Subject: Unpowered ankle exoskeleton

We run walking trials for clinics and employers, and build the equipment our teams take with them. We need an unpowered ankle exoskeleton: worn on one leg, it stores energy as the shank rolls forward over the foot and returns it at push-off. We would build about 20 a year, each fitted to one wearer from a cast. The first is a large left leg.

The assisting pull is rated at 190 N. It should give at least 24 N m with the toes 10 degrees up. The device must let the ankle move from 15 degrees toes-up to 25 toes-down. From push-off until just before heel strike the device may hold the foot back by no more than 0.5 N m. It must switch by itself, with nothing to charge. Expect a million strides, on dry ground, with sweat running down the leg.

The wearer keeps an ordinary running shoe, so allow at most 2 mm under the foot. The ankle axis is 78 mm above the sole, the ankle bones are 80 mm across, and the calf is about 115 mm wide 300 mm above the axis. With the wearer standing upright, nothing may reach more than 190 mm behind the ankle axis, 370 mm above it, or 80 mm inboard of the leg's middle, where the other leg passes. The mass budget is 503 g for the leg in this size.

We aim for 4,000 dollars a unit, including whatever has to be made for each wearer. A technician must be able to service it with hand tools.

Our workshop turns, mills, welds and prints plastics. Local suppliers offer castings, mouldings, sheet metal, thermoforming, extrusions, springs, grinding, heat treatment and plating, and we buy catalogue parts freely. Nobody we use lays up composites.

---

**What the pull must do at the ankle**

A 190 N pull that gives 24 N m needs a true lever of at least 126 mm. The pull must build up between foot-flat, about 2 degrees toes-down, and 10 degrees toes-up. That is only 0.21 rad. In swing it must vanish. The foot comes flat at an angle that varies between strides, so a cord of fixed length would sometimes pull in swing: when it is 5 degrees of ankle too short, that is already about 12 N m, against the 0.5 allowed. So I need a spring and a clutch that the gait itself switches.

I design for 20 degrees toes-up and 30 toes-down, which leaves 5 degrees beyond the brief at each end.

**Spring behind the calf, not at the ankle**

A torsion spring round the ankle would need no lever. But its clutch would hold the full moment there: on a ratchet of 20 mm radius, 24 N m is 1,200 N on a tooth, right where room inboard is short.

I put a tension spring behind the calf instead, between a lever on the heel and a cord that winds on a clutched pulley. The cord runs at 13.5 mm radius, so 190 N is only 2.6 N m on the pulley.

**How long a lever**

With the eye 152 mm from the ankle axis, the cord's true lever is 145 mm at 10 degrees toes-up, because the cord is no longer square to it. A lever of about 133 mm would just do. The rear limit would allow about 178 mm, but that needs some 89 mm of cord travel. The pulley must stay under one turn, 85 mm, because its timing pins may act only once each stride. At 152 mm the travel is 75 mm, and the pulley's stops allow 81 mm, or 344 degrees.

From 2 degrees toes-down to 10 toes-up the cord's path grows by 31 mm. I estimate that frames, cord and foam give 7 mm, which leaves 24 mm for the spring. Wire of 2.9 mm, 18 mm outside, with 27 coils gives 81,500 × 2.9⁴ / (8 × 15.1³ × 27) = 7.8 N/mm, so about 186 N.

**A clutch that the cord switches**

A solenoid would need a battery, and a cam that grips the cord would wear it. I use a ratchet and pawl. Thirty-two teeth lock the cord within 2.65 mm, about 1 degree of ankle. The pawl pushes along a line 7.4 mm from the pulley's axis, so the tooth carries 190 × 13.5 / 7.4 = 347 N. Ratchet and pawl are therefore 420 stainless, hardened to 50 HRC.

Two pins on the pulley tip the pawl. One sets it at 2 degrees toes-down, before heel strike; the other lifts it at 11 degrees toes-down, late in push-off. A sprung detent pin holds it either way. The pin rings sit on 16 round lobes, so timing shifts in steps of 22.5 degrees, or 5.3 mm of cord. The eye bolt's nut trims most of one step.

A flat spiral spring keeps the cord taut. At 30 N mm it pulls 30 / 13.5 = 2.2 N.

Pulley and pawl each run in two flanged ball bearings, between milled 7075 plates 14 mm apart. The plates are open at the sides, which saves mass and lets a technician see the teeth, but also lets in dust. PTFE grease is the only protection, so the endurance test must run in dust and set how often it is renewed.

**A heel lever that bends every stride**

At 20 degrees toes-up the pull reaches about 335 N. A solid printed arm, 12 × 32 mm where it leaves the foot frame, would see 167 N × 102 mm / 2,050 mm³ = 8.3 MPa in plain bending. Printed plastic bears about 10 MPa for a million strides, so little is left for twist and side bending.

The lever is therefore 7075-T6, milled hollow from its heel side to a 1 mm wall. An open channel twists easily, so a bonded 0.5 mm web closes it to a tube. It stays solid at the eye bolt and under the screws. Such thin walls need light cuts on five axes, and this is probably the dearest piece.

**Carrying the pull down the calf**

Every leg differs, and the cost aim rules out a hard tool for each wearer. The shank frame and shin shell are 0.8 mm polycarbonate, vacuum-formed straight over the padded cast and trimmed.

Polycarbonate cannot carry the pull. A flat upright 30 mm wide and 236 mm long buckles at π² × 2,300 × 1.28 / 236² = 0.5 N, where about 95 N comes down each side. So two 7075 struts and a yoke, 4 mm thick, are bonded inside the frame. Beside its windows the lateral strut keeps two rails of 2.25 × 4 mm, which alone buckle at π² × 71,000 × 24 / 236² = 300 N. The glue is elastic, so that the thin frame can follow the metal.

Closed-cell foam lines both shells, 7.5 mm at the calf and 3.2 mm at the shin. The foam at the calf is recessed over the struts and yoke.

**Inside the shoe and past the ankle bones**

The foot frame is one 1.2 mm sheet of 7075, laser-cut and bent up into two walls and a heel lip. Its 14 mm inside radius, nearly 12 times the thickness, suits this stiff alloy. The sheet needs no tool of its own. The walls lie inside the shoe and spread its collar a little.

Each hinge has an 8 mm pivot, milled in one piece with its upper leaf, in a flanged polymer bush that sweat does not harm. The upper leaves leave 90 mm between them, with no screw standing proud. The hinge axis is square to the leg, while a real ankle's is slightly oblique; 0.4 mm of end play and the foam take up some of that.

**What is bought**

Bearings, bushes, the ladder strap and its ratchet buckle, eye bolt, thrust bearing, spiral spring, screws and aramid cord are catalogue parts. The buckle sits on the lateral side, away from the other leg. The thrust bearing lets the eye bolt turn and release twist from the cord. There are no cables other than the cord and the spring's safety cord.

**Assembly and service**

The web is bonded into the lever, and the lever is bonded, riveted and screwed to the foot frame. Leaves, bushes and pivots follow. The struts are screwed and bonded to the yoke, and this truss and the liner go into the shank frame. Shin shell and strap come next, then the shank is screwed to the hinges.

The clutch is built on its base. The pulley is wound a turn and a third and pinned with a 2 mm wire until the cover is on. One M5 screw mounts the clutch. The main spring is hooked on with the safety cord through its coils, and both cords are tied last. Whenever the spring is unhooked, the technician must hold the cord, because the pulley's end stop has no buffer.

**Check against the brief**

- Rated pull of 190 N: to be proof-tested. I estimate 90 to 115 MPa in struts and yoke, since the pull also bends them.
- 24 N m at 10 degrees toes-up: missed for a wearer whose pawl may lock only once the toes are level, as the drag in swing shows; otherwise to be tested. 186 N × 0.145 m = 27 N m, if the estimated 7 mm of give is right and the pawl still locks at foot-flat. A tooth that catches its full 2.65 mm late leaves 27 × 28.35 / 31 = 24.7 N m, so the give must be measured, and the spring stiffened if it is larger.
- Ankle travel: met, 20 degrees up and 30 down, against 15 and 25. At 20 degrees the spring's end loops see about 1,275 MPa, against some 1,290 where they set. At the brief's 15 degrees the pull is 262 N and the loops see about 1,000 MPa. A pawl that latches early uses up that margin, so the loops must be worked out for the wearer's foot-flat with the toes furthest down, and the spring changed if they would set. A loop that breaks could fling the spring, so a safety cord runs through its coils, from the eye to the cord's loop. At 20 degrees the spring is 143 − 24 + 335 / 7.8 = 162 mm long, so 175 mm between the knots stays slack. It is the same 2 mm aramid cord, too thick to slip into the 43 / 27 = 1.6 mm gaps between the coils. After a break the pulley can wind in 175 − 119 = 56 mm at foot-flat, and 24 mm lifts the pawl, so the safety cord should not hold the foot; to be tested on the bench.
- Drag in swing: missed with the pins as they are set. With the pawl out it is 2.2 N × 0.152 m = 0.34 N m before friction; to be tested. If the toes rise past 2 degrees toes-down too early in the swing, the pawl sets and the spring pulls. Toes commonly come about level in mid-swing; at some 2.4 N m a degree that breaks the limit and can trip the wearer, as can a push-off too short to lift the pawl. Both pins must be reset to the wearer's measured strides, short steps included, and proven in an overhead harness; a pawl that locks only once the toes are level leaves at most 27 × 10 / 12 = 22.5 N m at 10 degrees toes-up, short of the 24. That wearer needs a stiffer main spring, whose loops must be checked again at 20 degrees.
- Nothing to charge: met. Switching by itself: to be tested.
- A million strides: to be tested, above all the spring's loops, the lever's bonds and the clutch's bearings, which bear less in stainless steel. A loose web must be rebonded at once.
- Sweat: to be tested. Bare aluminium would corrode, so foot frame, lever, struts, yoke, hinge leaves and the clutch's plates, pulley and pin rings are anodised, with only the ball bearings' fits masked and greased; the hinges' pivots are hard anodised. The bushes are polymer. Plain steel would rust, so the ball bearings, lock nut, cover screws and stop pin are stainless steel. The main spring is wound from zinc-coated wire, as electroplating can embrittle it. The eye bolt is only blackened, and must be kept greased.
- Under the foot: met, 1.2 mm of the 2 allowed.
- Running shoe: not shown. Beside the ankle its collar must stay below the lever, whose lower edge is 78 − 33 = 45 mm above the plate; if the wearer's shoe is higher there, the lever's root must be raised.
- Ankle bones: met, 90 mm between the upper leaves and about 87 between the foam edges behind them, for bones 80 mm across.
- Axis and calf: met, 78 mm from plate to axis, and 61 + 68.5 − 2 × 7.5 = 114.5 mm between the soft foam for a calf of about 115.
- Reach: met, at 164 mm behind (limit 190), 332 mm above (370) and 73 mm inboard (80).
- Mass of 503 g: missed. I estimate 577 g: foot 211, shank 271, spring and cord 67, pulley 18, pawl 10. Metal and polycarbonate do the work that a laminate would do more lightly. Would you accept the extra 74 g, or should we seek a laminator, whose saving and price are still to be worked out?
- Hand tools: met for the screwed joints; missed for bonded, riveted and pressed ones, which go back to the workshop. May worn bushes and ball bearings go there too, or must we make them removable by hand?
- 4,000 dollars: not costed; prices at 20 a year are needed before release, the heel lever's first. The shells formed on the cast, the bent foot frame and the catalogue parts serve it.

**Held toes, a flung spring and sweat**

The model that follows has neither the safety cord, which hangs slack, nor the wearer's pin settings, nor the stiffer spring. The safety cord must be in before anyone walks in the harness; the pin settings, and the stiffer spring where one is needed, hold up release to walk without it; the test against sweat holds up regular use.

design.py (build123d, millimetres) builds the pieces and their assembly, and ends with product, the parts list, where each made piece names the folder of its shop programs. Its other words: bodies: what moves as one, the first standing still; joins: how the copies of a body hold; joints: a tree, each at 0 in the pose drawn; after: joints that move first; holds_by: the pair that keeps a setting, or hand, or load; flexible: thin and springy; stops: copies that meet at the end of a range; couples: gears, screws, belts and cables; followers: pushed along until they touch; springs: their two ends; cables: drawn only; order: each copy with the way it comes from, and how far; show: about six seconds of the product at work; stands: false if it is held, hung or bolted down; slack: loose by nature, but captive; pushed: stays until it is moved on; in_place: wound, tied or threaded where it sits; yearly: how many are made in a year; spec: the ratings, loads, sizes and flows of such a product. Part 1 of 2:

FILE: design.py
"""Unpowered ankle exoskeleton, left leg: a clutch, a cord and a spring in series behind the calf."""

import functools
import math

from build123d import *

# Frames have their origin on the ankle axis: x medial, y forward, z up the shank or square to the sole.

SHANK_LEAN = 27
FOOT_PITCH = 17
ANKLE_HEIGHT = 113
TOES_UP, TOES_DOWN = 20, 30  # about an axis square to the leg; a wearer's own is a little oblique

# The leg's positive
DRAFT_ANGLE = 1.5  # the shells slide off the positive
DRAFT = math.tan(math.radians(DRAFT_ANGLE))
LEG_EASE = 12  # each turn of a contour is blended over twice this height
HINGE_HALF = 51.5
LATERAL = [(0, HINGE_HALF), (46, HINGE_HALF), (74, 49), (128, 57.5), (182, 58.5), (235, 61), (314, 61), (340, 54)]  # z, half width
MEDIAL = [(0, HINGE_HALF), (46, HINGE_HALF), (85, 50), (135, 50), (185, 58.5), (235, 68.5), (312, 68.5), (340, 58)]
WIDTHS = {-1: LATERAL, 1: MEDIAL}
CALF_BACK = [(0, 62), (308, 62), (351, 52)]  # its top leans in, and so tilts the clutch into the cord's line
CALF_FRONT, CALF_CORNER = 21, 0.39  # the corners' radius as a share of the width

# Shank frame: trim lines as y, z, radius
SHANK_WALL, FREE_SIDE = 0.8, 0.2  # a formed shell is exact on the positive only, so its outside gets room
SHANK_OUT = SHANK_WALL + FREE_SIDE
UPRIGHT_FOOT, BAND_BOTTOM, BAND_TOP = 12, 264, 332
LATERAL_FRONT = [(-50, BAND_TOP, 40), (13, 312, 18), (13, 235, 200), (14, 150, 200), (13, UPRIGHT_FOOT, 6)]
LATERAL_REAR = [(-17, UPRIGHT_FOOT, 6), (-16, 70, 150), (-10, 130, 150), (-11, 200, 60), (-17, 250, 20), (-42, BAND_BOTTOM, 40)]
MEDIAL_FRONT = [(-30, BAND_TOP, 60), (14, 324, 14), (14, 150, 200), (13, UPRIGHT_FOOT, 6)]
MEDIAL_REAR = [(-20, UPRIGHT_FOOT, 7), (-21, 100, 200), (-28, 200, 100), (-38, 252, 20), (-52, BAND_BOTTOM, 14)]
TRIM_REACH = 95
LINER, LINER_PLAY = 7.5, 0.8  # it is recessed over the truss
LINER_SHOWS = 2.5  # it stands out at the rear edges
LINER_NOTCH = (-13, 38)  # clear of the hinge leaf

TRUSS_THICK, TRUSS_GLUE = 4, 0.2  # an elastic glue, which lets the thin frame follow the metal
TRUSS_IN = TRUSS_THICK + TRUSS_GLUE
STRUT_REAR, STRUT_FRONT, STRUT_BOTTOM, STRUT_TOP = -4.5, 12.5, 14, 301
HINGE_LAP, YOKE_LAP, LAP_ROOT = (37.5, 2.3), (274, 2), 3  # z of the shoulder, and the strut's thickness beyond it; the shoulders' radius
LAP_SCREWS, LAP_THREAD, LAP_CLEAR, LAP_SINK = [(0, 281), (8, 288)], 3, 3.2, 6.8  # y, z
YOKE_LOW, YOKE_HIGH, YOKE_FILLET, YOKE_ROOT = 283, 295, 3.5, 2
MOUNT_TAB, BUCKLE_TAB = 13, 11
TRUSS_WINDOWS = {-1: (12.5, 20.5), 1: (10.5, 20.5)}  # the medial strut is cranked further, so its rails are wider
TRUSS_CORNER, TRUSS_PITCH, TRUSS_FIRST = 3.5, 23, 51

# Shin shell
SHIN_WALL = 0.8
SHIN_OUT = SHIN_WALL + FREE_SIDE
SHIN_FRONT = [(150, 44), (230, 55), (300, 62), (340, 61)]  # z, reach of the shin's crest
SHIN_START, SHIN_FULLNESS = 15, 2
SHIN_OPENS = 3 * DRAFT  # the strap's side stands open toward the rear
SHIN_BOTTOM, SHIN_TOP = 166, 318
SHIN_LATERAL = [(30, SHIN_TOP, 40), (5, 310, 10), (4, SHIN_BOTTOM, 12)]
SHIN_MEDIAL = [(30, SHIN_TOP, 40), (-5, 314, 16), (-6, 182, 14), (14, SHIN_BOTTOM, 20)]
SHIN_SCREWS = [(2, 208), (2, 296)]  # y, z on the medial side
SHIN_PAD, SHIN_PAD_REAR = 3.2, 21

# Foot frame: plate, walls and heel lip lie inside the shoe
# It is bent from one aluminium sheet, so its walls are flat and its heel cup is open at the corners
FOOT_WALL, GLUE_LINE = 1.2, 0.05
SOLE, BILGE = -78, 14
WALL_HALF, WALL_LEAN, WALL_SPLAY = 56, 17, 5  # at the ankle axis; the walls close in toward the sole and toward the heel
HEEL_BACK, HEEL_LEAN = -66, 15
FOOT_TRIM = [(-TRIM_REACH, -65, 0), (-54, -65, 0), (-48, -40, 30), (-50, -3, 6), (0, 9, 20), (12, 8, 8),
             (22, -24, 40), (40, -54, 30), (85, -61, 80), (120, -72, 20), (150, -72, 0)]
TOE, TOE_RADIUS = 130, 42
HEEL_RELIEF = [(9, -TRIM_REACH, 0), (11, -54, 9)]
SOLE_WINDOW = [(-15, -14, 12), (15, -14, 12), (21, 62, 12), (-21, 62, 12)]  # under the arch

# Heel lever
LEVER_ARM = 152
LEVER_PLAN = [(56.5, 24), (54.5, -4), (52.5, -30), (52.5, -56), (50.5, -82), (44, -107), (33, -129), (18.5, -144.5), (0, -152)]  # half width, y
LEVER_TOP = [(-160, 12), (-120, 7), (-62, 2), (-42, 1), (0, 11), (30, 9)]  # y, z
LEVER_BOTTOM = [(-160, -8), (-118, -21), (-68, -27), (-42, -32), (30, -33)]
LEVER_THICK = [(-157, 29), (-139, 14), (-110, 13), (-54, 13), (-25, 7), (10, 5.5), (30, 3.5)]
LEVER_LEAN = [(-160, 0), (-125, 0), (-55, WALL_LEAN), (30, WALL_LEAN)]
LEVER_ROOT = [(-170, -40, 0), (14, -40, 0), (21, -22, 20), (12, 10, 10), (-10, 16, 0), (-170, 16, 0)]
LEVER_EASE = 10
LEVER_FULLNESS = 3
LEVER_SCREWS = [(-20, -5), (-29, -6), (8, -16), (11, -25)]  # y, z
LEVER_GRIP, PIVOT_PAD = 3, 4  # under its screws' heads, and under its thrust washers
LEVER_RIVET, RIVET_D, RIVET_GRIP, RIVET_HEAD, RIVET_HOLE = (-38, -24), 3, 6, (5.25, 1.8), 3.2
HEAD_SEAT_D, M4, M4_CLEAR, M5_CLEAR = 8.4, 4, 4.5, 5.5

# The lever is milled hollow from the side that faces the heel; that side is flat, and a bonded web closes it to a tube
LEVER_SKIN = [(-160, 1.2), (-136, 1.2), (-116, 1), (30, 1)]  # y, wall
LEVER_CORE, CORE_ROUND, CORE_FILLET = (0.177, 0.485), 2.6, 2.1  # the hollow's share of the way round, and its radii along it and at its ends
CORE_INNER = [(-160, 0.6), (-138, 0.58), (-118, 0.7), (-80, 0.6), (-55, 0.7), (-40, 0.65)]  # y, its share of the section's inner half
WEB_THICK, WEB_LAP, WEB_MOUTH, WEB_CORNER = 0.5, 2.5, 4.5, 2.5  # the width of its bond, and the depth of the opening behind it
WEB_APEX, WEB_SPLAY, WEB_BENDS = -183.5, 28, (75, 34.5)  # where its two flats would meet, their angle, and its radii at arm and tip
WEB_END, WEB_PLAY = -44, 0.5  # its ends are bonded between the lever and the foot frame
WEB_TOP = [(WEB_END, -1), (-58, 0.5), (-80, 3), (-100, 4), (-114, 5), (-132, 8), (-143, 9.5), (-150, 10)]  # y, z
WEB_BOTTOM = [(WEB_END, -30), (-70, -24.5), (-110, -19.5), (-126, -16), (-137, -13), (-144, -9.5), (-150, -5)]
MOUTH_END = [(5.5, 6, 4), (5.5, -6, 4), (30, -16, 0), (30, -35, 0), (70, -35, 0), (70, 20, 0)]  # x, z, radius: the opening leaves the eye bolt's block solid
# A pocket in each root, which the foot frame's wall closes; its corners along and up that wall, with their radii
LEVER_POCKET = [(-44.5, -21, 2.5), (-34.5, -21, 4), (-34.5, -28.5, 2.5), (-20, -30, 30), (6.5, -30, 2.5), (2.5, -12.5, 3.5), (15.5, -12.5, 2.5),
                (12, 2, 2.2), (6, -7, 7), (-9, -7, 7), (-9, 5, 2.5), (-15.5, 3.5, 2.5), (-15.5, -9.5, 4), (-34.5, -12, 5), (-34.5, -1, 2.5), (-44.5, -3, 2.5)]

# Ankle hinges: distances from the leg's middle plane. Nothing stands proud of the upper leaves, which leave 90 mm for the ankle bones.
LEAF_INNER, KNUCKLE_FACE, PIVOT_SEAT = 45, 48.7, 61
KNUCKLE_R, KNUCKLE_RELIEF, TONGUE_R = 8, 20, 6
UPRIGHT_SCREWS = (20, 28)
PIVOT_D, PIVOT_FIT, PIVOT_ROOT = 8, 0.05, 0.5  # each pivot is one piece with its upper leaf, and hard anodised
PIVOT_THREAD, PIVOT_CORE, PIVOT_WASHER = 8.5, (3.3, 10.5), (4.3, 10, 0.8)
BUSH_D, BUSH_LONG, BUSH_FLANGE, BUSH_PRESS = 10, 5.5, (15, 1), 0.04  # plain bearing GFM-0810-05
THRUST_WASHER, PIVOT_PLAY = (8.2, 15, 1.5), 0.4  # thrust washer GTM-0815-015, and the hinge's end play
LOWER_INNER = KNUCKLE_FACE + BUSH_FLANGE[1] + PIVOT_PLAY / 2
PIVOT_END = PIVOT_SEAT + THRUST_WASHER[2] + PIVOT_PLAY / 2  # the pivot screw tightens its washer on the pivot's end, and clamps no plastic
LOWER_THICK, LOWER_R, LOWER_TIP_R, LOWER_RELIEF = 4, 8.5, 4.5, 25
UPPER_LOBES = [(0, 0, KNUCKLE_R, 0), (0, UPRIGHT_SCREWS[1], TONGUE_R, 0)]
LEAD_IN = 0.3
BOSS_D, BOSS_BORE, BOSS_HIGH, BOSS_EDGE, BOSS_COLLAR = 14, 10.5, 9, 0.7, 3  # its floor is the lateral thrust washer

# Spring anchor
EYE_RISE, EYE_TILT = 6.5, 20  # degrees above the lever's plane; lean of the bolt toward the clutch
EYE_R, EYE_WIRE, EYE_NECK = 4.3, 3.2, 8
EYE_BOLT, EYE_COLLAR = (5, 25), 9
EYE_GRIP, EYE_PLAY, SOCKET_ROOM = 9.5, 0.1, 12  # the lock nut lets the cord out by up to 5 mm, which is one lobe of the timing rings
THRUST = (5, 10, 4)  # thrust ball bearing F5-10M

SPRING_WIRE, SPRING_D, SPRING_COILS = 2.9, 18, 27
SPRING_LENGTH, SPRING_STRETCH = 143, 24
GIVE = 7
CORD_D, CORD_LOOP, CORD_TAIL = 2, 36, 14

# Clutch: origin on the pulley's axis at the back of the base, x medial, y up, z away from the leg
# Teeth, timing pins, cam, detent and return spring run in PTFE grease.
MOUNT_HEIGHT, MOUNT_WASHER = 322, (6.4, 12, 1.6)  # the washer passes through the frame, so that the screw clamps metal only
CORD_R = 13.5
MOUNT = (-CORD_R, 31)
POST_PITCH, POST_R, POST_TOP = 8.5, 2.8, 22.5
POSTS = [(-CORD_R + POST_PITCH / 2, POST_TOP), (-CORD_R - POST_PITCH / 2, POST_TOP), (-CORD_R - POST_PITCH / 2, POST_TOP - POST_PITCH)]
POST_THREAD, POST_CORE, POST_CLEAR, POST_DEEP, SPOT_FACE = 2.5, 2.05, 2.9, 7.5, (6, 0.8)
PAWL_AT, HOLDER_AT = (-20, -12), (-20, -24)
STOP_AT, STOP_LONG = (-19.25, 0), 18
DOWEL_D, DOWEL_SEAT = 2, 2.03  # the plates are too thin for a press fit, so the stop pin is bonded
PLATE, PLATE_GAP, PLATE_EDGE = 2.6, 14, 0.4
COVER_AT = PLATE + PLATE_GAP
EAR_R, LUG_R, PAWL_LOBE, PULLEY_LOBE = 3.8, 6, 9, 11
PLATE_LOBES = [(*POSTS[1], EAR_R, 3), (*POSTS[2], EAR_R, 6), (*STOP_AT, 5, 8), (*PAWL_AT, PAWL_LOBE, 6), (*HOLDER_AT, 6.3, 12), (*PAWL_AT, PAWL_LOBE, 4),
               (0, 0, PULLEY_LOBE, 6), (*POSTS[0], EAR_R, 3)]
BASE_LOBES = [*PLATE_LOBES[1:-1], (*POSTS[0], EAR_R, 0), (*MOUNT, LUG_R, 0), (*POSTS[1], EAR_R, 0)]
POST_LOBES = [(*POSTS[0], POST_R, 0), (*POSTS[1], POST_R, 0), (*POSTS[2], POST_R, 8)]
BEARING_BORE, BEARING_D, BEARING_WIDE, BEARING_FLANGE = 6.35, 12.7, 3.18, 13.9  # open flanged ball bearing FR188
BEARING_LANDS, BALLS, BALL_D, BALL_CIRCLE = (8.2, 10.9), 11, 1.5, 9.35
JOURNAL_D, SEAT_D, SHOULDER_D = BEARING_BORE + 0.008, BEARING_D + 0.01, 7.4  # tight on the shafts and free in the plates, so that the cover lifts off
END_FLOAT, CENTRE_D = 0.08, 2  # at each end of a shaft
SHOULDERS = (BEARING_WIDE + END_FLOAT, COVER_AT + PLATE - BEARING_WIDE - END_FLOAT)
FLANGE_D, FLANGE_THICK, FLANGE_EDGE, GROOVE_WIDE = 34, 1, 0.4, 4.4  # the groove takes two turns side by side
PULLEY_BACK = 3.6
PULLEY_FACE = PULLEY_BACK + 2 * FLANGE_THICK + GROOVE_WIDE
GROOVE_LEVEL = (PULLEY_BACK + PULLEY_FACE) / 2
KNOT_AT, KNOT_D = (11.4, 200), 4.5  # radius, angle; the cord's stopper knot lies in this pocket
CORD_HOLE_AT, CORD_HOLE = (10.5, 208), 2.2  # from this hole 300 degrees of cord stay on the drum in stance
LOCK_AT = (14.7, 126)  # a 2 mm wire through base and flange holds the pulley wound while the pawl is out
SPLINES, SPLINE_R, SPLINE_LOBE, SPLINE_HOLLOW, SPLINE_PLAY = 16, 8.2, 1, 1, 0.05
RING_THICK, RING_R, TAB_R, TIMING_PIN = 1, 11, 1.7, 2.4
ENGAGE_AT = (16.2, 175)  # radius, angle
DISENGAGE_AT = (12.7, ENGAGE_AT[1] + 5 * 360 / SPLINES)
RATCHET_AT, RATCHET_WIDE = PULLEY_FACE + 2 * RING_THICK, 3.5
RATCHET_TOP = RATCHET_AT + RATCHET_WIDE
KEEPER = (15, 22, 0.8)  # thrust washer GTM-1522-008 keeps the ratchet on its lobes
TEETH, RATCHET_R, TOOTH_LAND = 32, 11.3, 0.2
GULLET, GULLET_AT = 0.8, (11.2, 188)  # round roots, as the teeth are milled and not wire-eroded
NOSE_R, NOSE_PLAY, PAWL_HUB, PAWL_SHAFT, PAWL_OPENS = 0.6, 0.06, 4.7, 9.2, 19
# The engage pin lands on the pawl's sloping back and rides round its hump, which holds the nose down until the tooth arrives
PAWL_HUMP, PAWL_NAPE, PAWL_NOTCH, PAWL_THROAT = (5.8, 10, 0.6), (2.8, 6.4, 1.6), 1.35, 14  # x, y, radius; two hollows
CAM_R, CAM_TIP = 5.2, 0.4
HOLDER, HOLDER_CORNER, HOLDER_SINKS, HOLDER_PLAY = (9, 9), 3, 1.5, 0.05  # it sits in a pocket of each plate
HOLDER_LONG = PLATE_GAP + 2 * HOLDER_SINKS - 0.15
# The detent pin is guided at its head and at its tail, and its spring lies shut in between them
DETENT_STEM, DETENT_HEAD, DETENT_PLAY, DETENT_NOSE, DETENT_LONG, DETENT_BORE = 2, 3.5, 0.06, 0.9, 6.5, 6.5
DETENT_SPRING = {"wire": 0.25, "outer": 2.9, "active_coils": 5, "free_length": 6.5}  # 0.8 N
BARREL, BARREL_TOP = (7.6, 8.4), 8.2  # radii of the base's barrel, in which the return spring lies
WELL_R, WELL_DEEP, ARBOR_R = 8.7, 5, 4.4  # the barrel reaches into the pulley
STRIP, SPIRAL_AT, SPIRAL_TAB, TAB_SLOT = (0.2, 4), 4.2, 0.9, 1.5
SPIRAL_TURNS, SPIRAL_PITCH, SPIRAL_ENDS = 9, 0.28, 150  # in stance it is wound a turn and a third off the barrel's wall; the angle of both tabs
SLIT_AT, NOTCH_AT = SPIRAL_ENDS - 4.5, (4, SPIRAL_ENDS + 7)  # the tabs bear on the sides of the barrel's slit and the arbor's notch

# Closure
STRAP_WIDE, STRAP_THICK, STRAP_TOOTH, STRAP_PITCH, STRAP_TAIL = 14, 2.4, 1.2, 3, 54
STRAP_PIVOT, STRAP_RISE = (21, 249), 38  # y, z; degrees above the level
BUCKLE_AT, BUCKLE_RISE = (-34, 297), 31
BUCKLE_FOOT, BUCKLE_FLOOR, BUCKLE_WIDE, BUCKLE_LONG, BUCKLE_WALL = 1, 3.4, 18, 28, 1.6
STRAP_WASHER, SLEEVE_LONG = (4.3, 9, 0.8), 4  # the strap's screw tightens on its nut's barrel, so that the strap can swivel
SLEEVES = {4: (5.2, 10, 1.2), 5: (6.2, 12, 1.4)}  # sleeve nuts by thread: barrel, flange, flange's thickness
SLEEVE_HOLES = {size: barrel + 0.2 for size, (barrel, _, _) in SLEEVES.items()}
SIDES = (-1, 1)


def contour(rows, at, ease):
    """The value of a table of straight runs whose corners are blended over twice ease."""
    slopes = [(b[1] - a[1]) / (b[0] - a[0]) for a, b in zip(rows, rows[1:])]
    value = rows[0][1] + slopes[0] * (at - rows[0][0])
    for (corner, _), before, after in zip(rows[1:], slopes, slopes[1:]):
        past = at - corner
        value += (after - before) * (max(past, 0) if abs(past) >= ease else (past + ease) ** 2 / (4 * ease))
    return value


def steps(first, last, count):
    return [first + (last - first) * k / count for k in range(count + 1)]


def polar(radius, angle):
    return Vector(radius, 0).rotate(Axis.Z, angle)


def spot(radius, angle):
    return tuple(polar(radius, angle))[:2]


def bow(turn, fullness):
    """A unit U: straight legs before turn 0 (medial) and after 180 (lateral), a full curve between."""
    if not 0 < turn < 180:
        return (1, math.radians(turn)) if turn <= 0 else (-1, math.radians(180 - turn))
    across, along = math.cos(math.radians(turn)), math.sin(math.radians(turn))
    size = (abs(across) ** fullness + along**fullness) ** (1 / fullness)
    return across / size, along / size


def calf_corner(side, z):
    """Centre and radius of the round between one side of the shank frame and its back."""
    radius = CALF_CORNER * (contour(LATERAL, z, LEG_EASE) + contour(MEDIAL, z, LEG_EASE))
    y = radius - contour(CALF_BACK, z, LEG_EASE)
    return Vector(side * ((contour(WIDTHS[side], z, LEG_EASE) - radius) * math.hypot(1, DRAFT) + DRAFT * y), y, z), radius


def calf(z, turn):
    """The inside of the shank frame: a straight side from turn -30 to 0, a round corner, and a flat back whose middle is at 90."""
    side, turn = (1, turn) if turn < 90 else (-1, 180 - turn)
    centre, radius = calf_corner(side, z)
    arc, flat = radius * math.radians(90 - DRAFT_ANGLE), abs(centre.X - calf_corner(-side, z)[0].X) / 2
    run = max(turn, 0) / 90 * (arc + flat)
    rim = centre + Vector(side * radius, 0).rotate(Axis.Z, -side * (DRAFT_ANGLE + math.degrees(min(run, arc) / radius)))
    return rim + Vector(side * DRAFT, 1) * (CALF_FRONT - rim.Y) * max(-turn, 0) / 30 - Vector(side * max(run - arc, 0), 0)


def over_upright(rows, z):
    slope = contour(rows, z + 0.5, LEG_EASE) - contour(rows, z - 0.5, LEG_EASE)
    return (contour(rows, z, LEG_EASE) + SHANK_OUT * math.hypot(1, slope)) * math.hypot(1, DRAFT)


def shin(z, turn):
    """The inside of the shin shell, which laps over both uprights."""
    across, along = bow(180 - turn, SHIN_FULLNESS)
    y = SHIN_START + along * (contour(SHIN_FRONT, z, 2 * LEG_EASE) - SHIN_START)
    left = -over_upright(LATERAL, z) - 2 * DRAFT * SHIN_START + SHIN_OPENS * (y - SHIN_START)
    right = over_upright(MEDIAL, z) + DRAFT * y
    return Vector((left + right) / 2 + across * (right - left) / 2, y, z)


def outward(surface, level, turn):
    up, around = surface(level + 0.01, turn) - surface(level - 0.01, turn), surface(level, turn + 0.01) - surface(level, turn - 0.01)
    return up.normalized().cross(around.normalized()).normalized()


SECTIONS = {
    calf: (steps(0, 342, 38), steps(-30, 210, 24)),
    shin: (steps(154, 334, 20), steps(-50, 230, 28)),
}


@functools.cache
def positive(surface, grown=0.0):
    """The cast of the leg, grown by a layer, lofted through U-shaped sections."""
    levels, turns = SECTIONS[surface]
    sections = []
    for level in levels:
        points = [surface(level, turn) + outward(surface, level, turn) * grown for turn in turns]
        if level in (levels[0], levels[-1]):
            points = [Vector(p.X, p.Y, points[0].Z) for p in points]
        sections.append(Wire([Edge.make_spline(points, parameters=turns), Edge.make_line(points[-1], points[0])]))
    return Solid.make_loft(sections)


def rounded(corners):
    """A face from corners given as x, y and radius."""
    face = Face(Wire.make_polygon([c[:2] for c in corners]))
    for x, y, radius in corners:
        if radius:
            face = face.fillet_2d(radius, [face.vertices().sort_by_distance((x, y, 0))[0]])
    return face if face.normal_at().Z > 0 else -face


def shank_trim(side, shows=0, notch=False):
    """The side view of the shank frame's lateral (-1) or medial (1) half."""
    front, rear = (LATERAL_FRONT, LATERAL_REAR) if side < 0 else (MEDIAL_FRONT, MEDIAL_REAR)
    rear = [(y - shows, z - shows, radius) for y, z, radius in rear]
    if notch:
        front = [*front[:-1], (front[-1][0], LINER_NOTCH[1], 4), (*LINER_NOTCH, 2), (LINER_NOTCH[0], rear[0][1], 1)]
        rear[0] = (*rear[0][:2], 3)
    return rounded([(-TRIM_REACH, BAND_TOP, 0), *front, *rear, (-TRIM_REACH, BAND_BOTTOM - shows, 0)])


def shin_trim(side):
    return rounded([(TRIM_REACH, SHIN_TOP, 0), *(SHIN_LATERAL if side < 0 else SHIN_MEDIAL), (TRIM_REACH, SHIN_BOTTOM, 0)])


def pad_trim(side):
    top, bottom = SHIN_TOP + LINER_SHOWS, SHIN_BOTTOM + LINER_SHOWS
    return rounded([(TRIM_REACH, top, 0), (SHIN_PAD_REAR, top, 5), (SHIN_PAD_REAR, bottom, 5), (TRIM_REACH, bottom, 0)])


def trimmed(outline):
    """The room inside the trim lines of both sides."""
    with BuildPart() as room:
        for side in SIDES:
            extrude(Plane.YZ * outline(side), amount=TRIM_REACH, dir=(side, 0, 0))
    return room.part


def turn_at(surface, level, side, value, axis=1):
    """Where a section passes a given y (or x) on one side."""
    low, high = (-40, 90) if (side > 0) == (surface is calf) else (220, 90)
    if axis == 0:
        low, high = 0, 180
    rising = tuple(surface(level, high))[axis] > tuple(surface(level, low))[axis]
    for _ in range(30):
        middle = (low + high) / 2
        low, high = (middle, high) if (tuple(surface(level, middle))[axis] < value) == rising else (low, middle)
    return low


def seat(surface, z, turn, grown=0.0, toward=(0, 0, 1)):
    """The plane that touches a shell from outside; its y points as near as it can to toward."""
    normal = outward(surface, z, turn)
    return Plane(surface(z, turn) + normal * grown, x_dir=Vector(toward).cross(normal), z_dir=normal)


def side_seat(side, x, y, z):
    """A plane square to the ankle axis that looks away from the leg."""
    return Plane((side * x, y, z), x_dir=(0, side, 0), z_dir=(side, 0, 0))


def drill(planes, diameter, start, end):
    """Cuts a hole along each plane's normal, between two heights."""
    planes = planes if isinstance(planes, list) else [planes]
    add([Solid.make_cylinder(diameter / 2, end - start, plane.offset(start)) for plane in planes], mode=Mode.SUBTRACT)


def countersink(plane, diameter):
    """Cuts a right-angled cone that is this wide at the plane."""
    add(Solid.make_cone(0, diameter / 2, diameter / 2, plane.offset(-diameter / 2)), mode=Mode.SUBTRACT)


def add_turned(profile):
    """Revolves points of radius and height about z."""
    revolve(Plane.XZ * Face(Wire.make_polygon(profile)), Axis.Z)


def lever_rings(shares, flattened=False):
    """Sixteen points round each section, from its inner side over its top; the hollow follows sections whose inner half is flattened."""
    half = [Vector(*at) for at in LEVER_PLAN]
    path = Edge.make_spline(half + [Vector(-at.X, at.Y) for at in half[-2::-1]])
    rim = [(across * way, along * way) for way in (1, -1) for across, along in (bow(turn, LEVER_FULLNESS) for turn in steps(0, 180, 8)[:-1])]
    rings = []
    for share in shares:
        centre, out = path @ share, (path % share).rotate(Axis.Z, 90)
        top, bottom, thick, lean = (contour(rows, centre.Y, LEVER_EASE) for rows in (LEVER_TOP, LEVER_BOTTOM, LEVER_THICK, LEVER_LEAN))
        centre += Vector(0, 0, (top + bottom) / 2)
        inner = contour(CORE_INNER, centre.Y, 0) if flattened else 1
        wide, high = out * thick / 2, (Vector(0, 0, 1) + out * math.tan(math.radians(lean))) * (top - bottom) / 2
        rings.append([centre + high * along - wide * across * (inner if across > 0 else 1) for across, along in rim])
    return rings


def hoop(points):
    return Wire([Edge.make_spline(points, periodic=True, parameters=list(range(len(points) + 1)))])


def hoop_points(ring, count):
    return hoop(ring).positions(steps(0, 1, count)[:-1])


def under_skin(ring, points, radius=0.5):
    """Points on a section of the lever, moved through its wall to the hollow, whose corners keep this radius."""
    wall = contour(LEVER_SKIN, (ring[0] + ring[8]).Y / 2, LEVER_EASE)
    hollow = Wire.make_polygon(hoop_points(ring, 128)).offset_2d(-wall - radius).offset_2d(radius)
    return [hollow.closest_points(point)[0] for point in points]


def lobed(lobes):
    """A face round circles (x, y, radius, hollow) listed anticlockwise; each runs on to the next by a hollow of that radius, or straight."""
    links = []
    for (*a, first, hollow), (*b, second, _) in zip(lobes, lobes[1:] + lobes[:1]):
        a, b = Vector(*a), Vector(*b)
        way, apart = (b - a).normalized(), (b - a).length
        if hollow:
            angle = math.acos(((first + hollow) ** 2 + apart**2 - (second + hollow) ** 2) / (2 * (first + hollow) * apart))
            centre = a + way.rotate(Axis.Z, -math.degrees(angle)) * (first + hollow)
            back, on = (a - centre).normalized(), (b - centre).normalized()
            links.append(Edge.make_three_point_arc(centre + back * hollow, centre + (back + on).normalized() * hollow, centre + on * hollow))
        else:
            out = way.rotate(Axis.Z, -math.degrees(math.acos((first - second) / apart)))
            links.append(Edge.make_line(a + out * first, b + out * second))
    return Face(Wire([edge for a, b in zip(links, links[1:] + links[:1]) for edge in (a, Edge.make_tangent_arc(a @ 1, a % 1, b @ 0))]))


def add_shell(surface, inner, outer, room):
    add(positive(surface, outer))
    add(room, mode=Mode.INTERSECT)
    add(positive(surface, inner), mode=Mode.SUBTRACT)


def within(faces, room):
    """One side of a bent sheet: what lies of these faces in the room."""
    return Shell([kept for face in faces if (inside := face & room) for kept in inside.faces()])


def mount_seat(grown=0.0):
    return seat(calf, MOUNT_HEIGHT, turn_at(calf, MOUNT_HEIGHT, 0, 0, axis=0), grown)


def buckle_seat(grown=0.0):
    level = seat(calf, BUCKLE_AT[1], turn_at(calf, BUCKLE_AT[1], -1, BUCKLE_AT[0]), grown)
    return Plane(level.location * Rot(Z=BUCKLE_RISE - 90))


def strap_seat(grown=0.0):
    level = seat(shin, STRAP_PIVOT[1], turn_at(shin, STRAP_PIVOT[1], -1, STRAP_PIVOT[0]), grown)
    return Plane(level.location * Rot(Z=STRAP_RISE - 90))


def shin_seats(grown=0.0):
    return [seat(calf, z, turn_at(calf, z, 1, y), grown) for y, z in SHIN_SCREWS]


def upright_seats(side):
    """Where the hinge screws' heads bear on the truss."""
    return [seat(calf, z, turn_at(calf, z, side, 0), -TRUSS_GLUE) for z in UPRIGHT_SCREWS]


def make_shank_frame():
    with BuildPart() as frame:
        add_shell(calf, 0, SHANK_WALL, trimmed(shank_trim))
        with BuildSketch(side_seat(1, 0, 0, sum(UPRIGHT_SCREWS) / 2)):
            SlotCenterToCenter(UPRIGHT_SCREWS[1] - UPRIGHT_SCREWS[0], HEAD_SEAT_D, rotation=90)
        extrude(amount=TRIM_REACH, both=True, mode=Mode.SUBTRACT)
        drill(mount_seat(), MOUNT_WASHER[1] + 0.5, -2, SHANK_WALL + 2)
        drill(buckle_seat(), M4_CLEAR, -2, SHANK_WALL + 2)
        drill(shin_seats(), SLEEVE_HOLES[4], -2, SHANK_WALL + 2)
    return frame.part


def liner_holes():
    """The nuts and the buckle's screw lie sunk in the liner, where they can be reached."""
    return [(mount_seat(), SLEEVES[5][1] + 1), (buckle_seat(), HEAD_SEAT_D + 0.6), *((plane, SLEEVES[4][1] + 1) for plane in shin_seats())]


def recess_trim(side):
    """The side view of a strut and of half the yoke."""
    rear = STRUT_REAR - DRAFT * contour(WIDTHS[side], YOKE_LOW, 0) - LINER_PLAY
    neck, low, top = calf_corner(side, YOKE_LOW)[0].Y - 2, YOKE_LOW - LINER_PLAY, BUCKLE_AT[1] + BUCKLE_TAB / 2 + LINER_PLAY
    band = top if side < 0 else YOKE_HIGH + LINER_PLAY
    back = [(-TRIM_REACH, band + DRAFT * TRIM_REACH), (-TRIM_REACH, low - DRAFT * TRIM_REACH)]
    return Face(Wire.make_polygon([(rear, 0), (CALF_FRONT, 0), (CALF_FRONT, top), (rear, top), (neck, band), *back, (neck, low), (rear, YOKE_LAP[0])]))


def liner_recess():
    with BuildPart() as recess:
        add(trimmed(recess_trim))
        extrude(Plane.XZ * Face(yoke_outline(0).outer_wire().offset_2d(LINER_PLAY)), amount=TRIM_REACH, dir=(0, -1, 0))
        add(positive(calf, -TRUSS_IN), mode=Mode.SUBTRACT)
    return recess.part


def make_shank_liner():
    with BuildPart() as liner:
        add_shell(calf, -LINER, 0, trimmed(lambda side: shank_trim(side, LINER_SHOWS, notch=True)))
        add(liner_recess(), mode=Mode.SUBTRACT)
        for plane, diameter in liner_holes():
            drill(plane, diameter, -LINER - 2, 2)
    return liner.part


def wall_place(side):
    """Turns x to look out through the lateral wall (-1), the back (0) or the medial wall (1)."""
    return Rot(Z=-90 + side * (90 - DRAFT_ANGLE))


def wall_path(side):
    """A wall's inner face, with x outward, as straight runs and bends in turn."""
    rows, low, high = (WIDTHS[side], STRUT_BOTTOM, STRUT_TOP) if side else (CALF_BACK, YOKE_LOW, MOUNT_HEIGHT + MOUNT_TAB)
    corners = [Vector(x, 0, z) for z, x in ((low, contour(rows, low, 0)), *(row for row in rows if low < row[0] < high), (high, contour(rows, high, 0)))]
    edges, start = [], corners[0]
    for before, corner, after in zip(corners, corners[1:], corners[2:]):
        into, out = (corner - before).normalized(), (after - corner).normalized()
        reach = 2 * LEG_EASE / (into.Z + out.Z)
        edges += [Edge.make_line(start, corner - into * reach), Edge.make_tangent_arc(corner - into * reach, into, corner + out * reach)]
        start = corner + out * reach
    return [*edges, Edge.make_line(start, corners[-1])]


def inset(edge, depth):
    """A run of a wall's path, moved toward the leg."""
    points = [edge @ share + (edge % share).rotate(Axis.Y, -90) * depth for share in (0, 0.5, 1)]
    return Edge.make_three_point_arc(*points) if edge.geom_type == GeomType.CIRCLE else Edge.make_line(points[0], points[2])


def wall_section(side):
    """The truss inside one wall, seen along that wall."""
    outer, inner = ([inset(edge, depth) for edge in wall_path(side)] for depth in (TRUSS_GLUE, TRUSS_IN))
    return Face(Wire([*outer, Edge.make_line(outer[-1] @ 1, inner[-1] @ 1), *inner[::-1], Edge.make_line(inner[0] @ 0, outer[0] @ 0)]))


def wall_end(wall, side):
    """Where, along a wall, the corner on that side begins."""
    return (wall_place(wall).inverse() * Pos(calf_corner(side, YOKE_LOW)[0])).position.Y


def wall_seat(side, y, z):
    """On a strut's outer face, y along its wall."""
    at = (wall_place(side) * Pos(contour(WIDTHS[side], z, LEG_EASE), side * y, z)).position
    return seat(calf, z, turn_at(calf, z, side, at.Y), -TRUSS_GLUE)


def lap_seats(side):
    return [wall_seat(side, *at) for at in LAP_SCREWS]


def strut_section(side):
    """A strut seen from the front, with the rebates in which the hinge's leaf and the yoke lie."""
    section = wall_section(side)
    for (shoulder, thick), end in ((HINGE_LAP, 0), (YOKE_LAP, BAND_TOP)):
        x = contour(WIDTHS[side], shoulder, 0) - TRUSS_GLUE - thick
        section -= Plane.XZ * rounded([(0, end, 0), (x, end, 0), (x, shoulder, LAP_ROOT), (0, shoulder, 0)])
    return section.faces()[0]


def strut_holes(side):
    """Planes on the strut's outer face, in its own coordinates, and diameters."""
    holes = [(plane, M4_CLEAR) for plane in upright_seats(side)] + [(plane, LAP_CLEAR) for plane in lap_seats(side)]
    holes += [(plane, SLEEVE_HOLES[4]) for plane in shin_seats(-TRUSS_GLUE) if side > 0]
    return [(Plane(wall_place(side).inverse() * plane.location), diameter) for plane, diameter in holes]


def strut_windows(side):
    heights = range(TRUSS_FIRST, YOKE_LAP[0] - TRUSS_PITCH // 2, TRUSS_PITCH)
    return [(side * (STRUT_REAR + STRUT_FRONT) / 2, z) for z in heights if side < 0 or abs(z - SHIN_SCREWS[0][1]) > TRUSS_PITCH / 2]


def strut(side):
    """Built with x outward through its wall."""
    with BuildPart() as bar:
        extrude(Pos(Y=side * STRUT_REAR) * strut_section(side), amount=STRUT_FRONT - STRUT_REAR, dir=(0, side, 0))
        with BuildSketch(Plane.YZ), Locations(strut_windows(side)):
            RectangleRounded(*TRUSS_WINDOWS[side], TRUSS_CORNER)
        extrude(amount=TRIM_REACH, mode=Mode.SUBTRACT)
        for plane, diameter in strut_holes(side):
            drill(plane, diameter, -TRUSS_THICK - 1, 1)
            if diameter == LAP_CLEAR:
                countersink(plane, LAP_SINK)
    return bar.part


def make_lateral_strut():
    return strut(-1)


def make_medial_strut():
    return strut(1)


def tab_outline(wide, hole, left, right, root):
    """A length of the yoke, with a tab that rises round a hole from the two ends of its root."""
    half, top = wide / 2, hole + wide / 2
    return rounded([(left, YOKE_LOW, 0), (right, YOKE_LOW, 0), (right, YOKE_HIGH, 0), (root[1], YOKE_HIGH, YOKE_FILLET), (half, top, half - 1),
                    (-half, top, half - 1), (root[0], YOKE_HIGH, YOKE_FILLET), (left, YOKE_HIGH, 0)])


def buckle_tab_outline():
    return tab_outline(BUCKLE_TAB, BUCKLE_AT[1], -BUCKLE_TAB - 2, BUCKLE_TAB + 2, (2 - BUCKLE_TAB, BUCKLE_TAB - 2))


def yoke_outline(side):
    """The yoke's flat back with the clutch's lug (0), or one of its ends, which widen into their laps."""
    if not side:
        left, right = (wall_end(0, end) for end in SIDES)
        return tab_outline(MOUNT_TAB, MOUNT_HEIGHT, left, right, (-MOUNT_TAB / 2, right - YOKE_FILLET))
    rear, front, end, low = side * STRUT_REAR, side * STRUT_FRONT, wall_end(side, side), YOKE_LAP[0] + LAP_ROOT
    neck = end + side * YOKE_FILLET / 2
    return rounded([(end, YOKE_LOW, 0), (neck, YOKE_LOW, YOKE_FILLET), (rear, low, YOKE_FILLET), (front, low, YOKE_FILLET), (front, STRUT_TOP, YOKE_FILLET),
                    (rear, STRUT_TOP, YOKE_FILLET), (neck, YOKE_HIGH, YOKE_FILLET), (end, YOKE_HIGH, 0)])


def yoke_rebate(side):
    """Seen from above, where a strut laps over the yoke's end."""
    x, rear = contour(WIDTHS[side], YOKE_LOW, 0) - TRUSS_GLUE - YOKE_LAP[1], side * (STRUT_REAR - YOKE_ROOT)
    return rounded([(x, rear, YOKE_ROOT), (TRIM_REACH, rear, 0), (TRIM_REACH, side * CALF_FRONT, 0), (x, side * CALF_FRONT, 0)])


def yoke_wall(side):
    room = Solid.extrude(Plane.YZ * yoke_outline(side), (TRIM_REACH, 0, 0))
    runs = [Face.extrude(Pos(Y=CALF_FRONT) * inset(edge, TRUSS_GLUE), (0, -2 * CALF_FRONT, 0)) for edge in wall_path(side)]
    with BuildPart() as wall:
        add(Solid.thicken(within(runs, room), TRUSS_THICK))
        if side:
            extrude(yoke_rebate(side), amount=BAND_TOP, dir=(0, 0, 1), mode=Mode.SUBTRACT)
    return wall_place(side) * wall.part


def yoke_corner(side, high):
    centre, radius = calf_corner(side, YOKE_LOW)
    section = Plane.XZ * Pos(radius - TRUSS_IN) * Face(Wire.make_polygon([(0, 0), (TRUSS_THICK, 0), (TRUSS_THICK, high - YOKE_LOW), (0, high - YOKE_LOW)]))
    return Pos(centre) * wall_place(min(side, 0)) * Solid.revolve(section, 90 - DRAFT_ANGLE, Axis.Z)


def buckle_tab_plane():
    """Upright, through the lateral corner's axis, looking at the buckle."""
    centre = calf_corner(-1, YOKE_LOW)[0]
    out = buckle_seat().origin - centre
    return Plane((centre.X, centre.Y, 0), x_dir=(-out.Y, out.X, 0), z_dir=(out.X, out.Y, 0))


def yoke_holes():
    return [(mount_seat(), SLEEVE_HOLES[5]), (buckle_seat(), M4_CLEAR), (shin_seats()[1], SLEEVE_HOLES[4])]


def make_yoke():
    with BuildPart() as yoke:
        add(yoke_corner(-1, BAND_TOP))
        extrude(buckle_tab_plane() * buckle_tab_outline(), amount=TRIM_REACH, mode=Mode.INTERSECT)
        add([yoke_corner(side, YOKE_HIGH) for side in SIDES])
        add([yoke_wall(side) for side in (-1, 0, 1)])
        for plane, diameter in yoke_holes():
            drill(plane, diameter, -TRUSS_IN - 2, 2)
        drill(lap_seats(-1) + lap_seats(1), LAP_THREAD, -TRUSS_IN, 0)
    return yoke.part


def make_shin_shell():
    with BuildPart() as shell:
        add_shell(shin, 0, SHIN_WALL, trimmed(shin_trim))
        drill(shin_seats(SHANK_OUT), M4_CLEAR, -2, SHIN_WALL + 2)
        drill(strap_seat(), SLEEVE_HOLES[4], -2, SHIN_WALL + 2)
    return shell.part


def make_shin_liner():
    with BuildPart() as pad:
        add_shell(shin, -SHIN_PAD, 0, trimmed(pad_trim))
    return pad.part


def foot_wall(side, y=0, z=0):
    """The inside of one of the foot frame's walls, looking out, at a point of the side view."""
    splay, lean = (math.tan(math.radians(angle)) for angle in (WALL_SPLAY, WALL_LEAN))
    return Plane((side * (WALL_HALF + splay * y + lean * z), y, z), x_dir=(splay, side, 0), z_dir=(side, -splay, -lean))


def foot_flanges():
    """What is bent up from the plate: both walls and the heel's lip."""
    return [*(foot_wall(side) for side in SIDES), Plane((0, HEEL_BACK, SOLE), x_dir=(1, 0, 0), z_dir=Vector(0, -1, 0).rotate(Axis.X, HEEL_LEAN))]


def lever_seats(side):
    return [foot_wall(side, *at).offset(FOOT_WALL) for at in LEVER_SCREWS]


def rivet_seat(side):
    return foot_wall(side, *LEVER_RIVET).offset(RIVET_GRIP)


def foot_holes(side):
    return [(foot_wall(side), BUSH_D + 1), (rivet_seat(side), RIVET_HOLE), *((plane, M4_CLEAR) for plane in lever_seats(side))]


def foot_plan():
    half = WALL_HALF + 6
    heel = [*HEEL_RELIEF, (30, -49, 20), (half, -56, 0)]
    return rounded([*heel, (half, TOE, TOE_RADIUS), (-half, TOE - 8, TOE_RADIUS + 10), *((-x, y, radius) for x, y, radius in heel[::-1])])

def foot_inside():
    """The inner faces of the foot frame."""
    with BuildPart() as last:
        with Locations((0, 0, SOLE)):
            Box(2 * TRIM_REACH, 3 * TOE, TRIM_REACH, align=(Align.CENTER, Align.CENTER, Align.MIN))
        for plane in foot_flanges():
            split(bisect_by=plane, keep=Keep.BOTTOM)
        fillet(last.edges().group_by(Axis.Z)[0].sort_by(Axis.Y)[:3], BILGE)
    with BuildPart() as room:
        extrude(Plane.YZ * rounded([*FOOT_TRIM, (FOOT_TRIM[-1][0], -TRIM_REACH, 0), (-TRIM_REACH, -TRIM_REACH, 0)]), amount=TRIM_REACH, both=True)
        extrude(foot_plan() - rounded(SOLE_WINDOW), amount=TRIM_REACH, both=True, mode=Mode.INTERSECT)
    return within(last.faces(), room.part)


def make_foot_frame():
    inside = foot_inside()
    with BuildPart() as frame:
        add(Solid.thicken(inside, FOOT_WALL))
        for plane, diameter in foot_holes(-1) + foot_holes(1):
            drill(plane, diameter, -RIVET_GRIP - 1, 2)
    return frame.part


def eye_seat():
    """On top of the lever's tip, looking up the eye bolt."""
    up = Vector(0, 0, 1).rotate(Axis.X, -EYE_TILT)
    return Plane(Vector(0, -LEVER_ARM, 0).rotate(Axis.X, -EYE_RISE) - up * EYE_NECK, x_dir=(1, 0, 0), z_dir=up)


def web_flats(side, grown=0.0):
    """The two flats of the web's seat on one side, looking into the lever: behind the foot frame's wall, and toward the tip."""
    return [foot_wall(side).offset(FOOT_WALL + WEB_THICK + 2 * GLUE_LINE + grown), Plane((0, WEB_APEX, 0), z_dir=polar(side, -side * WEB_SPLAY)).offset(grown)]


def web_room(grown=0.0):
    """The room inside the lever up to the web's seat, grown by a layer."""
    front, back = WEB_END + WEB_PLAY + WEB_CORNER, WEB_APEX - 20
    side_view = [(front, WEB_BOTTOM[0][1] - 3), (front, LEVER_TOP[0][1]), (back, LEVER_TOP[0][1]), (back, LEVER_BOTTOM[0][1] - 3)]
    with BuildPart() as room:
        extrude(Plane.YZ * Face(Wire.make_polygon(side_view)), amount=TRIM_REACH, both=True)
        for plane in web_flats(-1, grown) + web_flats(1, grown):
            split(bisect_by=plane, keep=Keep.BOTTOM)
        tip, arms, ends = room.edges().filter_by(lambda edge: abs((edge % 0).Z) > 0.5).group_by(Axis.Y)
        for edges, radius in ((tip, WEB_BENDS[1] + grown), (ends, WEB_CORNER), (arms, WEB_BENDS[0] + grown)):
            fillet(edges, radius)
    return room.part


def web_trim(lap=0.0):
    """The web's side view, less a lap all round, drawn out across the lever."""
    with BuildSketch(Plane.YZ.offset(-TRIM_REACH)) as view:
        with BuildLine():
            top = Spline([(min(y, WEB_END - lap), z - lap) for y, z in WEB_TOP])
            bottom = Spline([(min(y, WEB_END - lap), z + lap) for y, z in WEB_BOTTOM])
            for end in (0, 1):
                Line(top @ end, bottom @ end)
        make_face()
        fillet(view.vertices().sort_by(Axis.X)[-2:], WEB_CORNER)
    return Solid.extrude(view.sketch.face(), (2 * TRIM_REACH, 0, 0))


def make_lever_web():
    inside = within(web_room(-GLUE_LINE - WEB_THICK).faces(), web_trim())
    with BuildPart() as web:
        add(Solid.thicken(inside, WEB_THICK))
    return web.part


def lever_mouth():
    """The medial arm's opening, behind the web."""
    room, trim = web_room(WEB_MOUTH), web_trim(WEB_LAP)
    with BuildPart() as mouth:
        extrude(Plane.XZ * rounded(MOUTH_END), amount=2 * LEVER_ARM)
        add(room, mode=Mode.INTERSECT)
        add(trim, mode=Mode.INTERSECT)
    return mouth.part


def lever_core():
    """The hollow of the medial arm, which curls back to leave a lip for the web above and below."""
    sections = [hoop(under_skin(ring, hoop_points(ring, 96), CORE_ROUND)) for ring in lever_rings(steps(*LEVER_CORE, 14), flattened=True)]
    with BuildPart() as core:
        add(Solid.make_loft(sections))
        fillet([end.edge() for end in core.faces().sort_by(SortBy.AREA)[:2]], CORE_FILLET)
    return core.part


def lever_pocket():
    """The hollow of the medial root, whose floor follows the outside."""
    wall, sections = foot_wall(1), []
    for ring in lever_rings(steps(0, LEVER_CORE[0] + 0.02, 8)):
        floor = Edge.make_spline(under_skin(ring, ring[4:13]), parameters=list(range(9)))
        sections.append(Wire([floor, *Wire.make_polygon([floor @ 1, floor @ 0.5 - wall.z_dir * TRIM_REACH, floor @ 0], close=False).edges()]))
    with BuildPart() as pocket:
        extrude(wall * rounded(LEVER_POCKET), amount=TRIM_REACH)
        add(Solid.make_loft(sections), mode=Mode.INTERSECT)
        fillet(pocket.faces().filter_by(GeomType.BSPLINE).edges(), CORE_FILLET)
    return pocket.part


def lever_holes(side):
    """The pivot's, the rivet's and the screws' holes in one root: each one's seat, its diameter and that of its spot face."""
    return [(side_seat(side, PIVOT_SEAT, 0, 0), PIVOT_D + 1, THRUST_WASHER[1] + 1), (rivet_seat(side), RIVET_HOLE, 2 * RIVET_D),
            *((plane.offset(LEVER_GRIP), M4_CLEAR, HEAD_SEAT_D) for plane in lever_seats(side))]


def make_heel_lever():
    room, hollows = web_room(), (lever_core(), lever_pocket(), lever_mouth())
    with BuildPart() as lever:
        add(Solid.make_loft([hoop(ring) for ring in lever_rings(steps(0, 1, 40))]))
        extrude(Plane.YZ * rounded(LEVER_ROOT), amount=TRIM_REACH, both=True, mode=Mode.INTERSECT)
        for side in SIDES:
            add(Solid.make_cylinder(THRUST_WASHER[1] / 2, 2 * PIVOT_PAD, side_seat(side, PIVOT_SEAT - PIVOT_PAD, 0, 0)))
            with BuildSketch(foot_wall(side).offset(FOOT_WALL + GLUE_LINE)):
                Rectangle(2 * (2 - FOOT_TRIM[3][0]), TRIM_REACH)
            extrude(amount=-10, mode=Mode.SUBTRACT)
            for plane, diameter, spot_face in lever_holes(side):
                drill(plane, spot_face, 0, 8)
                drill(plane, diameter, -8, 1)
        for hollow in hollows:
            add([hollow, hollow.mirror(Plane.YZ)], mode=Mode.SUBTRACT)
        add(room, mode=Mode.SUBTRACT)
        drill(eye_seat(), EYE_COLLAR + 1, -EYE_PLAY, 5)
        drill(eye_seat(), M5_CLEAR, -30, 1)
        drill(eye_seat(), SOCKET_ROOM, -30, -EYE_GRIP)
        with BuildSketch(eye_seat().offset(-EYE_GRIP - 1)):  # open to the rear, where the wall would run out to a feather edge
            Rectangle(SOCKET_ROOM - 1, SOCKET_ROOM, align=(Align.CENTER, Align.MAX))
        extrude(amount=-SOCKET_ROOM, mode=Mode.SUBTRACT)
    return lever.part


def leaf_screws(side):
    """The upper leaf's tapped holes stand square to its seat."""
    return [Plane(side_seat(side, LEAF_INNER, 0, 0).location.inverse() * plane.offset(-HINGE_LAP[1]).location) for plane in upright_seats(side)]


def upper_leaf(side):
    """Lies on its inner face; x is forward on the medial side. Its seat leans with the upright."""
    pivot, face, end = (PIVOT_D - PIVOT_FIT) / 2, KNUCKLE_FACE - LEAF_INNER, PIVOT_END - LEAF_INNER
    with BuildPart() as leaf:
        extrude(lobed(UPPER_LOBES), amount=6, dir=(0, 0, 1))
        split(bisect_by=leaf_screws(side)[0], keep=Keep.BOTTOM)
        drill(Plane.XY, KNUCKLE_RELIEF, KNUCKLE_FACE - LEAF_INNER, 6)
        add_turned([(0, face), (pivot, face), (pivot, end - LEAD_IN), (pivot - LEAD_IN, end), (0, end)])
        fillet([e for e in leaf.edges().filter_by(GeomType.CIRCLE) if math.dist((e.radius, e.center().Z), (pivot, face)) < 0.01], PIVOT_ROOT)
        drill(Plane.XY.offset(end), M4, -PIVOT_THREAD, 0)
        drill(Plane.XY.offset(end), PIVOT_CORE[0], -PIVOT_CORE[1], 0)
        drill(leaf_screws(side), M4, -7, 1)
    return leaf.part


def make_lateral_upper_leaf():
    return upper_leaf(-1)


def make_medial_upper_leaf():
    return upper_leaf(1)


def on_lower_leaf(side, plane):
    """A plane of the foot in the lower leaf's own coordinates."""
    return Plane(foot_wall(side).location.inverse() * plane.location)


def lower_screws(side):
    return [tuple(on_lower_leaf(side, plane).origin)[:2] for plane in lever_seats(side)]


def lower_outline(side):
    rear, front = lower_screws(side)[1::2][::side]
    return lobed([(0, 0, LOWER_R, 0), (*rear, LOWER_TIP_R, 26), (*front, LOWER_TIP_R, 0)])


def bush_seat(side):
    """On the lower leaf's knuckle, looking along the ankle axis at the leg."""
    return on_lower_leaf(side, -side_seat(side, LOWER_INNER, 0, 0))


def lower_leaf(side):
    """Its outer face, z = 0, lies on the foot frame's leaning wall; its knuckle is square to the ankle axis."""
    with BuildPart() as leaf:
        extrude(lower_outline(side), amount=LOWER_THICK, dir=(0, 0, -1))
        Cylinder(LOWER_R, 3 * LOWER_THICK, align=(Align.CENTER, Align.CENTER, Align.MAX))
        drill(bush_seat(side), LOWER_RELIEF, 0, 3 * LOWER_THICK)
        drill(bush_seat(side), BUSH_D, -3 * LOWER_THICK, 0)
        countersink(bush_seat(side), BUSH_D + 2 * LEAD_IN)
        drill([Plane((*at, 0)) for at in lower_screws(side)], M4, -LOWER_THICK, 0)
    return leaf.part


def make_lateral_lower_leaf():
    return lower_leaf(-1)


def make_medial_lower_leaf():
    return lower_leaf(1)


def make_pivot_boss():
    bore, collar, floor = THRUST_WASHER[0] / 2, THRUST_WASHER[1] / 2, THRUST_WASHER[2]
    with BuildPart() as boss:
        add_turned([(bore, 0), (collar, 0), (collar, BOSS_COLLAR), (BOSS_D / 2, BOSS_COLLAR), (BOSS_D / 2, BOSS_HIGH - BOSS_EDGE),
                    (BOSS_D / 2 - BOSS_EDGE, BOSS_HIGH), (BOSS_BORE / 2, BOSS_HIGH), (BOSS_BORE / 2, floor), (bore, floor)])
    return boss.part


def make_main_spring():
    """The envelope of the stretched coils, with the crown of the end loop that the cord passes round."""
    with BuildPart() as spring:
        add_turned([(SPRING_D / 2 - SPRING_WIRE, 0), (SPRING_D / 2, 0), (SPRING_D / 2, SPRING_LENGTH), (SPRING_D / 2 - SPRING_WIRE, SPRING_LENGTH)])
        with Locations(Pos(Z=SPRING_LENGTH) * Rot(Y=90)):
            Cylinder(SPRING_WIRE / 2, SPRING_D - SPRING_WIRE)
        split(bisect_by=Plane.XY.offset(SPRING_LENGTH), keep=Keep.BOTTOM)
    return spring.part


def holder_outline(play=0.0):
    return rounded([(x * (HOLDER[0] / 2 - play), y * (HOLDER[1] / 2 - play), HOLDER_CORNER - play) for x, y in ((1, 1), (-1, 1), (-1, -1), (1, -1))])


def add_plate_seats(inner, way):
    """The bearing seats and the detent holder's pocket, from a plate's inner face."""
    for at in ((0, 0), PAWL_AT):
        mouth = Plane((*at, inner), z_dir=(0, 0, way))
        drill(mouth, SEAT_D, 0, PLATE)
        countersink(-mouth, SEAT_D + 2 * LEAD_IN)
    extrude(Pos(*HOLDER_AT, inner) * holder_outline(), amount=HOLDER_SINKS, dir=(0, 0, way), mode=Mode.SUBTRACT)


def make_clutch_base():
    with BuildPart() as base:
        extrude(lobed(BASE_LOBES), amount=PLATE, dir=(0, 0, 1))
        extrude(lobed(POST_LOBES), amount=COVER_AT, dir=(0, 0, 1))
        add_turned([(BARREL[0], 0), (BARREL[1], 0), (BARREL[1], BARREL_TOP), (BARREL[0], BARREL_TOP)])
        with BuildSketch(Plane.XY.offset(SPIRAL_AT)), PolarLocations(BARREL[0], 1, SLIT_AT):
            Rectangle(2 * TAB_SLOT, TAB_SLOT)
        extrude(amount=BARREL_TOP, mode=Mode.SUBTRACT)
        add_plate_seats(PLATE, -1)
        for at, diameter in ((MOUNT, M5_CLEAR), (STOP_AT, DOWEL_SEAT), (spot(*LOCK_AT), DOWEL_SEAT)):
            drill(Plane((*at, 0)), diameter, 0, PLATE)
        for at in POSTS:
            drill(Plane((*at, COVER_AT)), POST_THREAD, -POST_DEEP, 0)
            drill(Plane((*at, COVER_AT)), POST_CORE, -POST_DEEP - 2, 0)
    return base.part


def make_clutch_cover():
    with BuildPart() as cover:
        extrude(lobed(PLATE_LOBES), amount=PLATE, dir=(0, 0, 1))
        chamfer(cover.edges().group_by(Axis.Z)[-1], PLATE_EDGE)
        add_plate_seats(0, 1)
        drill(Plane((*STOP_AT, 0)), DOWEL_SEAT, 0, PLATE)
        for at in POSTS:
            drill(Plane((*at, 0)), POST_CLEAR, 0, PLATE)
            drill(Plane((*at, PLATE)), SPOT_FACE[0], -SPOT_FACE[1], 0)
    return cover.part


def spline_outline(play=0.0):
    """The round lobes on which the timing rings and the ratchet are set."""
    return lobed([(*spot(SPLINE_R, ENGAGE_AT[1] + 360 * k / SPLINES), SPLINE_LOBE - play, SPLINE_HOLLOW + play) for k in range(SPLINES)])


def shaft_profile(middle):
    """Centre hole, journal, shoulder, what lies between, shoulder, journal and centre hole."""
    centre, journal, shoulder, end = CENTRE_D / 2, JOURNAL_D / 2, SHOULDER_D / 2, COVER_AT + PLATE
    return [(0, centre), (centre, 0), (journal - LEAD_IN, 0), (journal, LEAD_IN), (journal, SHOULDERS[0]), (shoulder, SHOULDERS[0]), *middle,
            (shoulder, SHOULDERS[1]), (journal, SHOULDERS[1]), (journal, end - LEAD_IN), (journal - LEAD_IN, end), (centre, end), (0, end - centre)]


def cord_hole():
    """From the knot's pocket, looking along the hole to the drum's face."""
    return Plane((*spot(*CORD_HOLE_AT), GROOVE_LEVEL), z_dir=polar(1, CORD_HOLE_AT[1] + 90))


def make_pulley():
    """The arbor's cone leads it into the return spring, whose tab drops into the notch as the pulley is turned."""
    flange, drum, shoulder, floor = FLANGE_D / 2, CORD_R - CORD_D / 2, SHOULDER_D / 2, PULLEY_BACK + WELL_DEEP
    cone, near, far = SHOULDERS[0] + ARBOR_R - shoulder, PULLEY_BACK + FLANGE_THICK, PULLEY_FACE - FLANGE_THICK
    with BuildPart() as pulley:
        add_turned(shaft_profile([(ARBOR_R, cone), (ARBOR_R, floor), (WELL_R, floor), (WELL_R, PULLEY_BACK), (flange, PULLEY_BACK),
                                  (flange, near - FLANGE_EDGE), (flange - FLANGE_EDGE, near), (drum, near), (drum, far), (flange - FLANGE_EDGE, far),
                                  (flange, far + FLANGE_EDGE), (flange, PULLEY_FACE), (shoulder, PULLEY_FACE)]))
        extrude(Pos(Z=PULLEY_FACE) * spline_outline(SPLINE_PLAY), amount=RATCHET_TOP - PULLEY_FACE, dir=(0, 0, 1))
        drill(Plane(polar(*NOTCH_AT)), TAB_SLOT, 0, floor)
        drill(Plane(polar(*KNOT_AT)), KNOT_D, 0, far)
        drill(cord_hole(), CORD_HOLE, -1, flange)
        drill(Plane(polar(*LOCK_AT)), DOWEL_SEAT, 0, PULLEY_FACE)
    return pulley.part


def touch(centre, radius, point, way):
    """Where a line from a point touches a circle."""
    reach = point - centre
    return centre + reach.normalized().rotate(Axis.Z, way * math.degrees(math.acos(radius / reach.length))) * radius
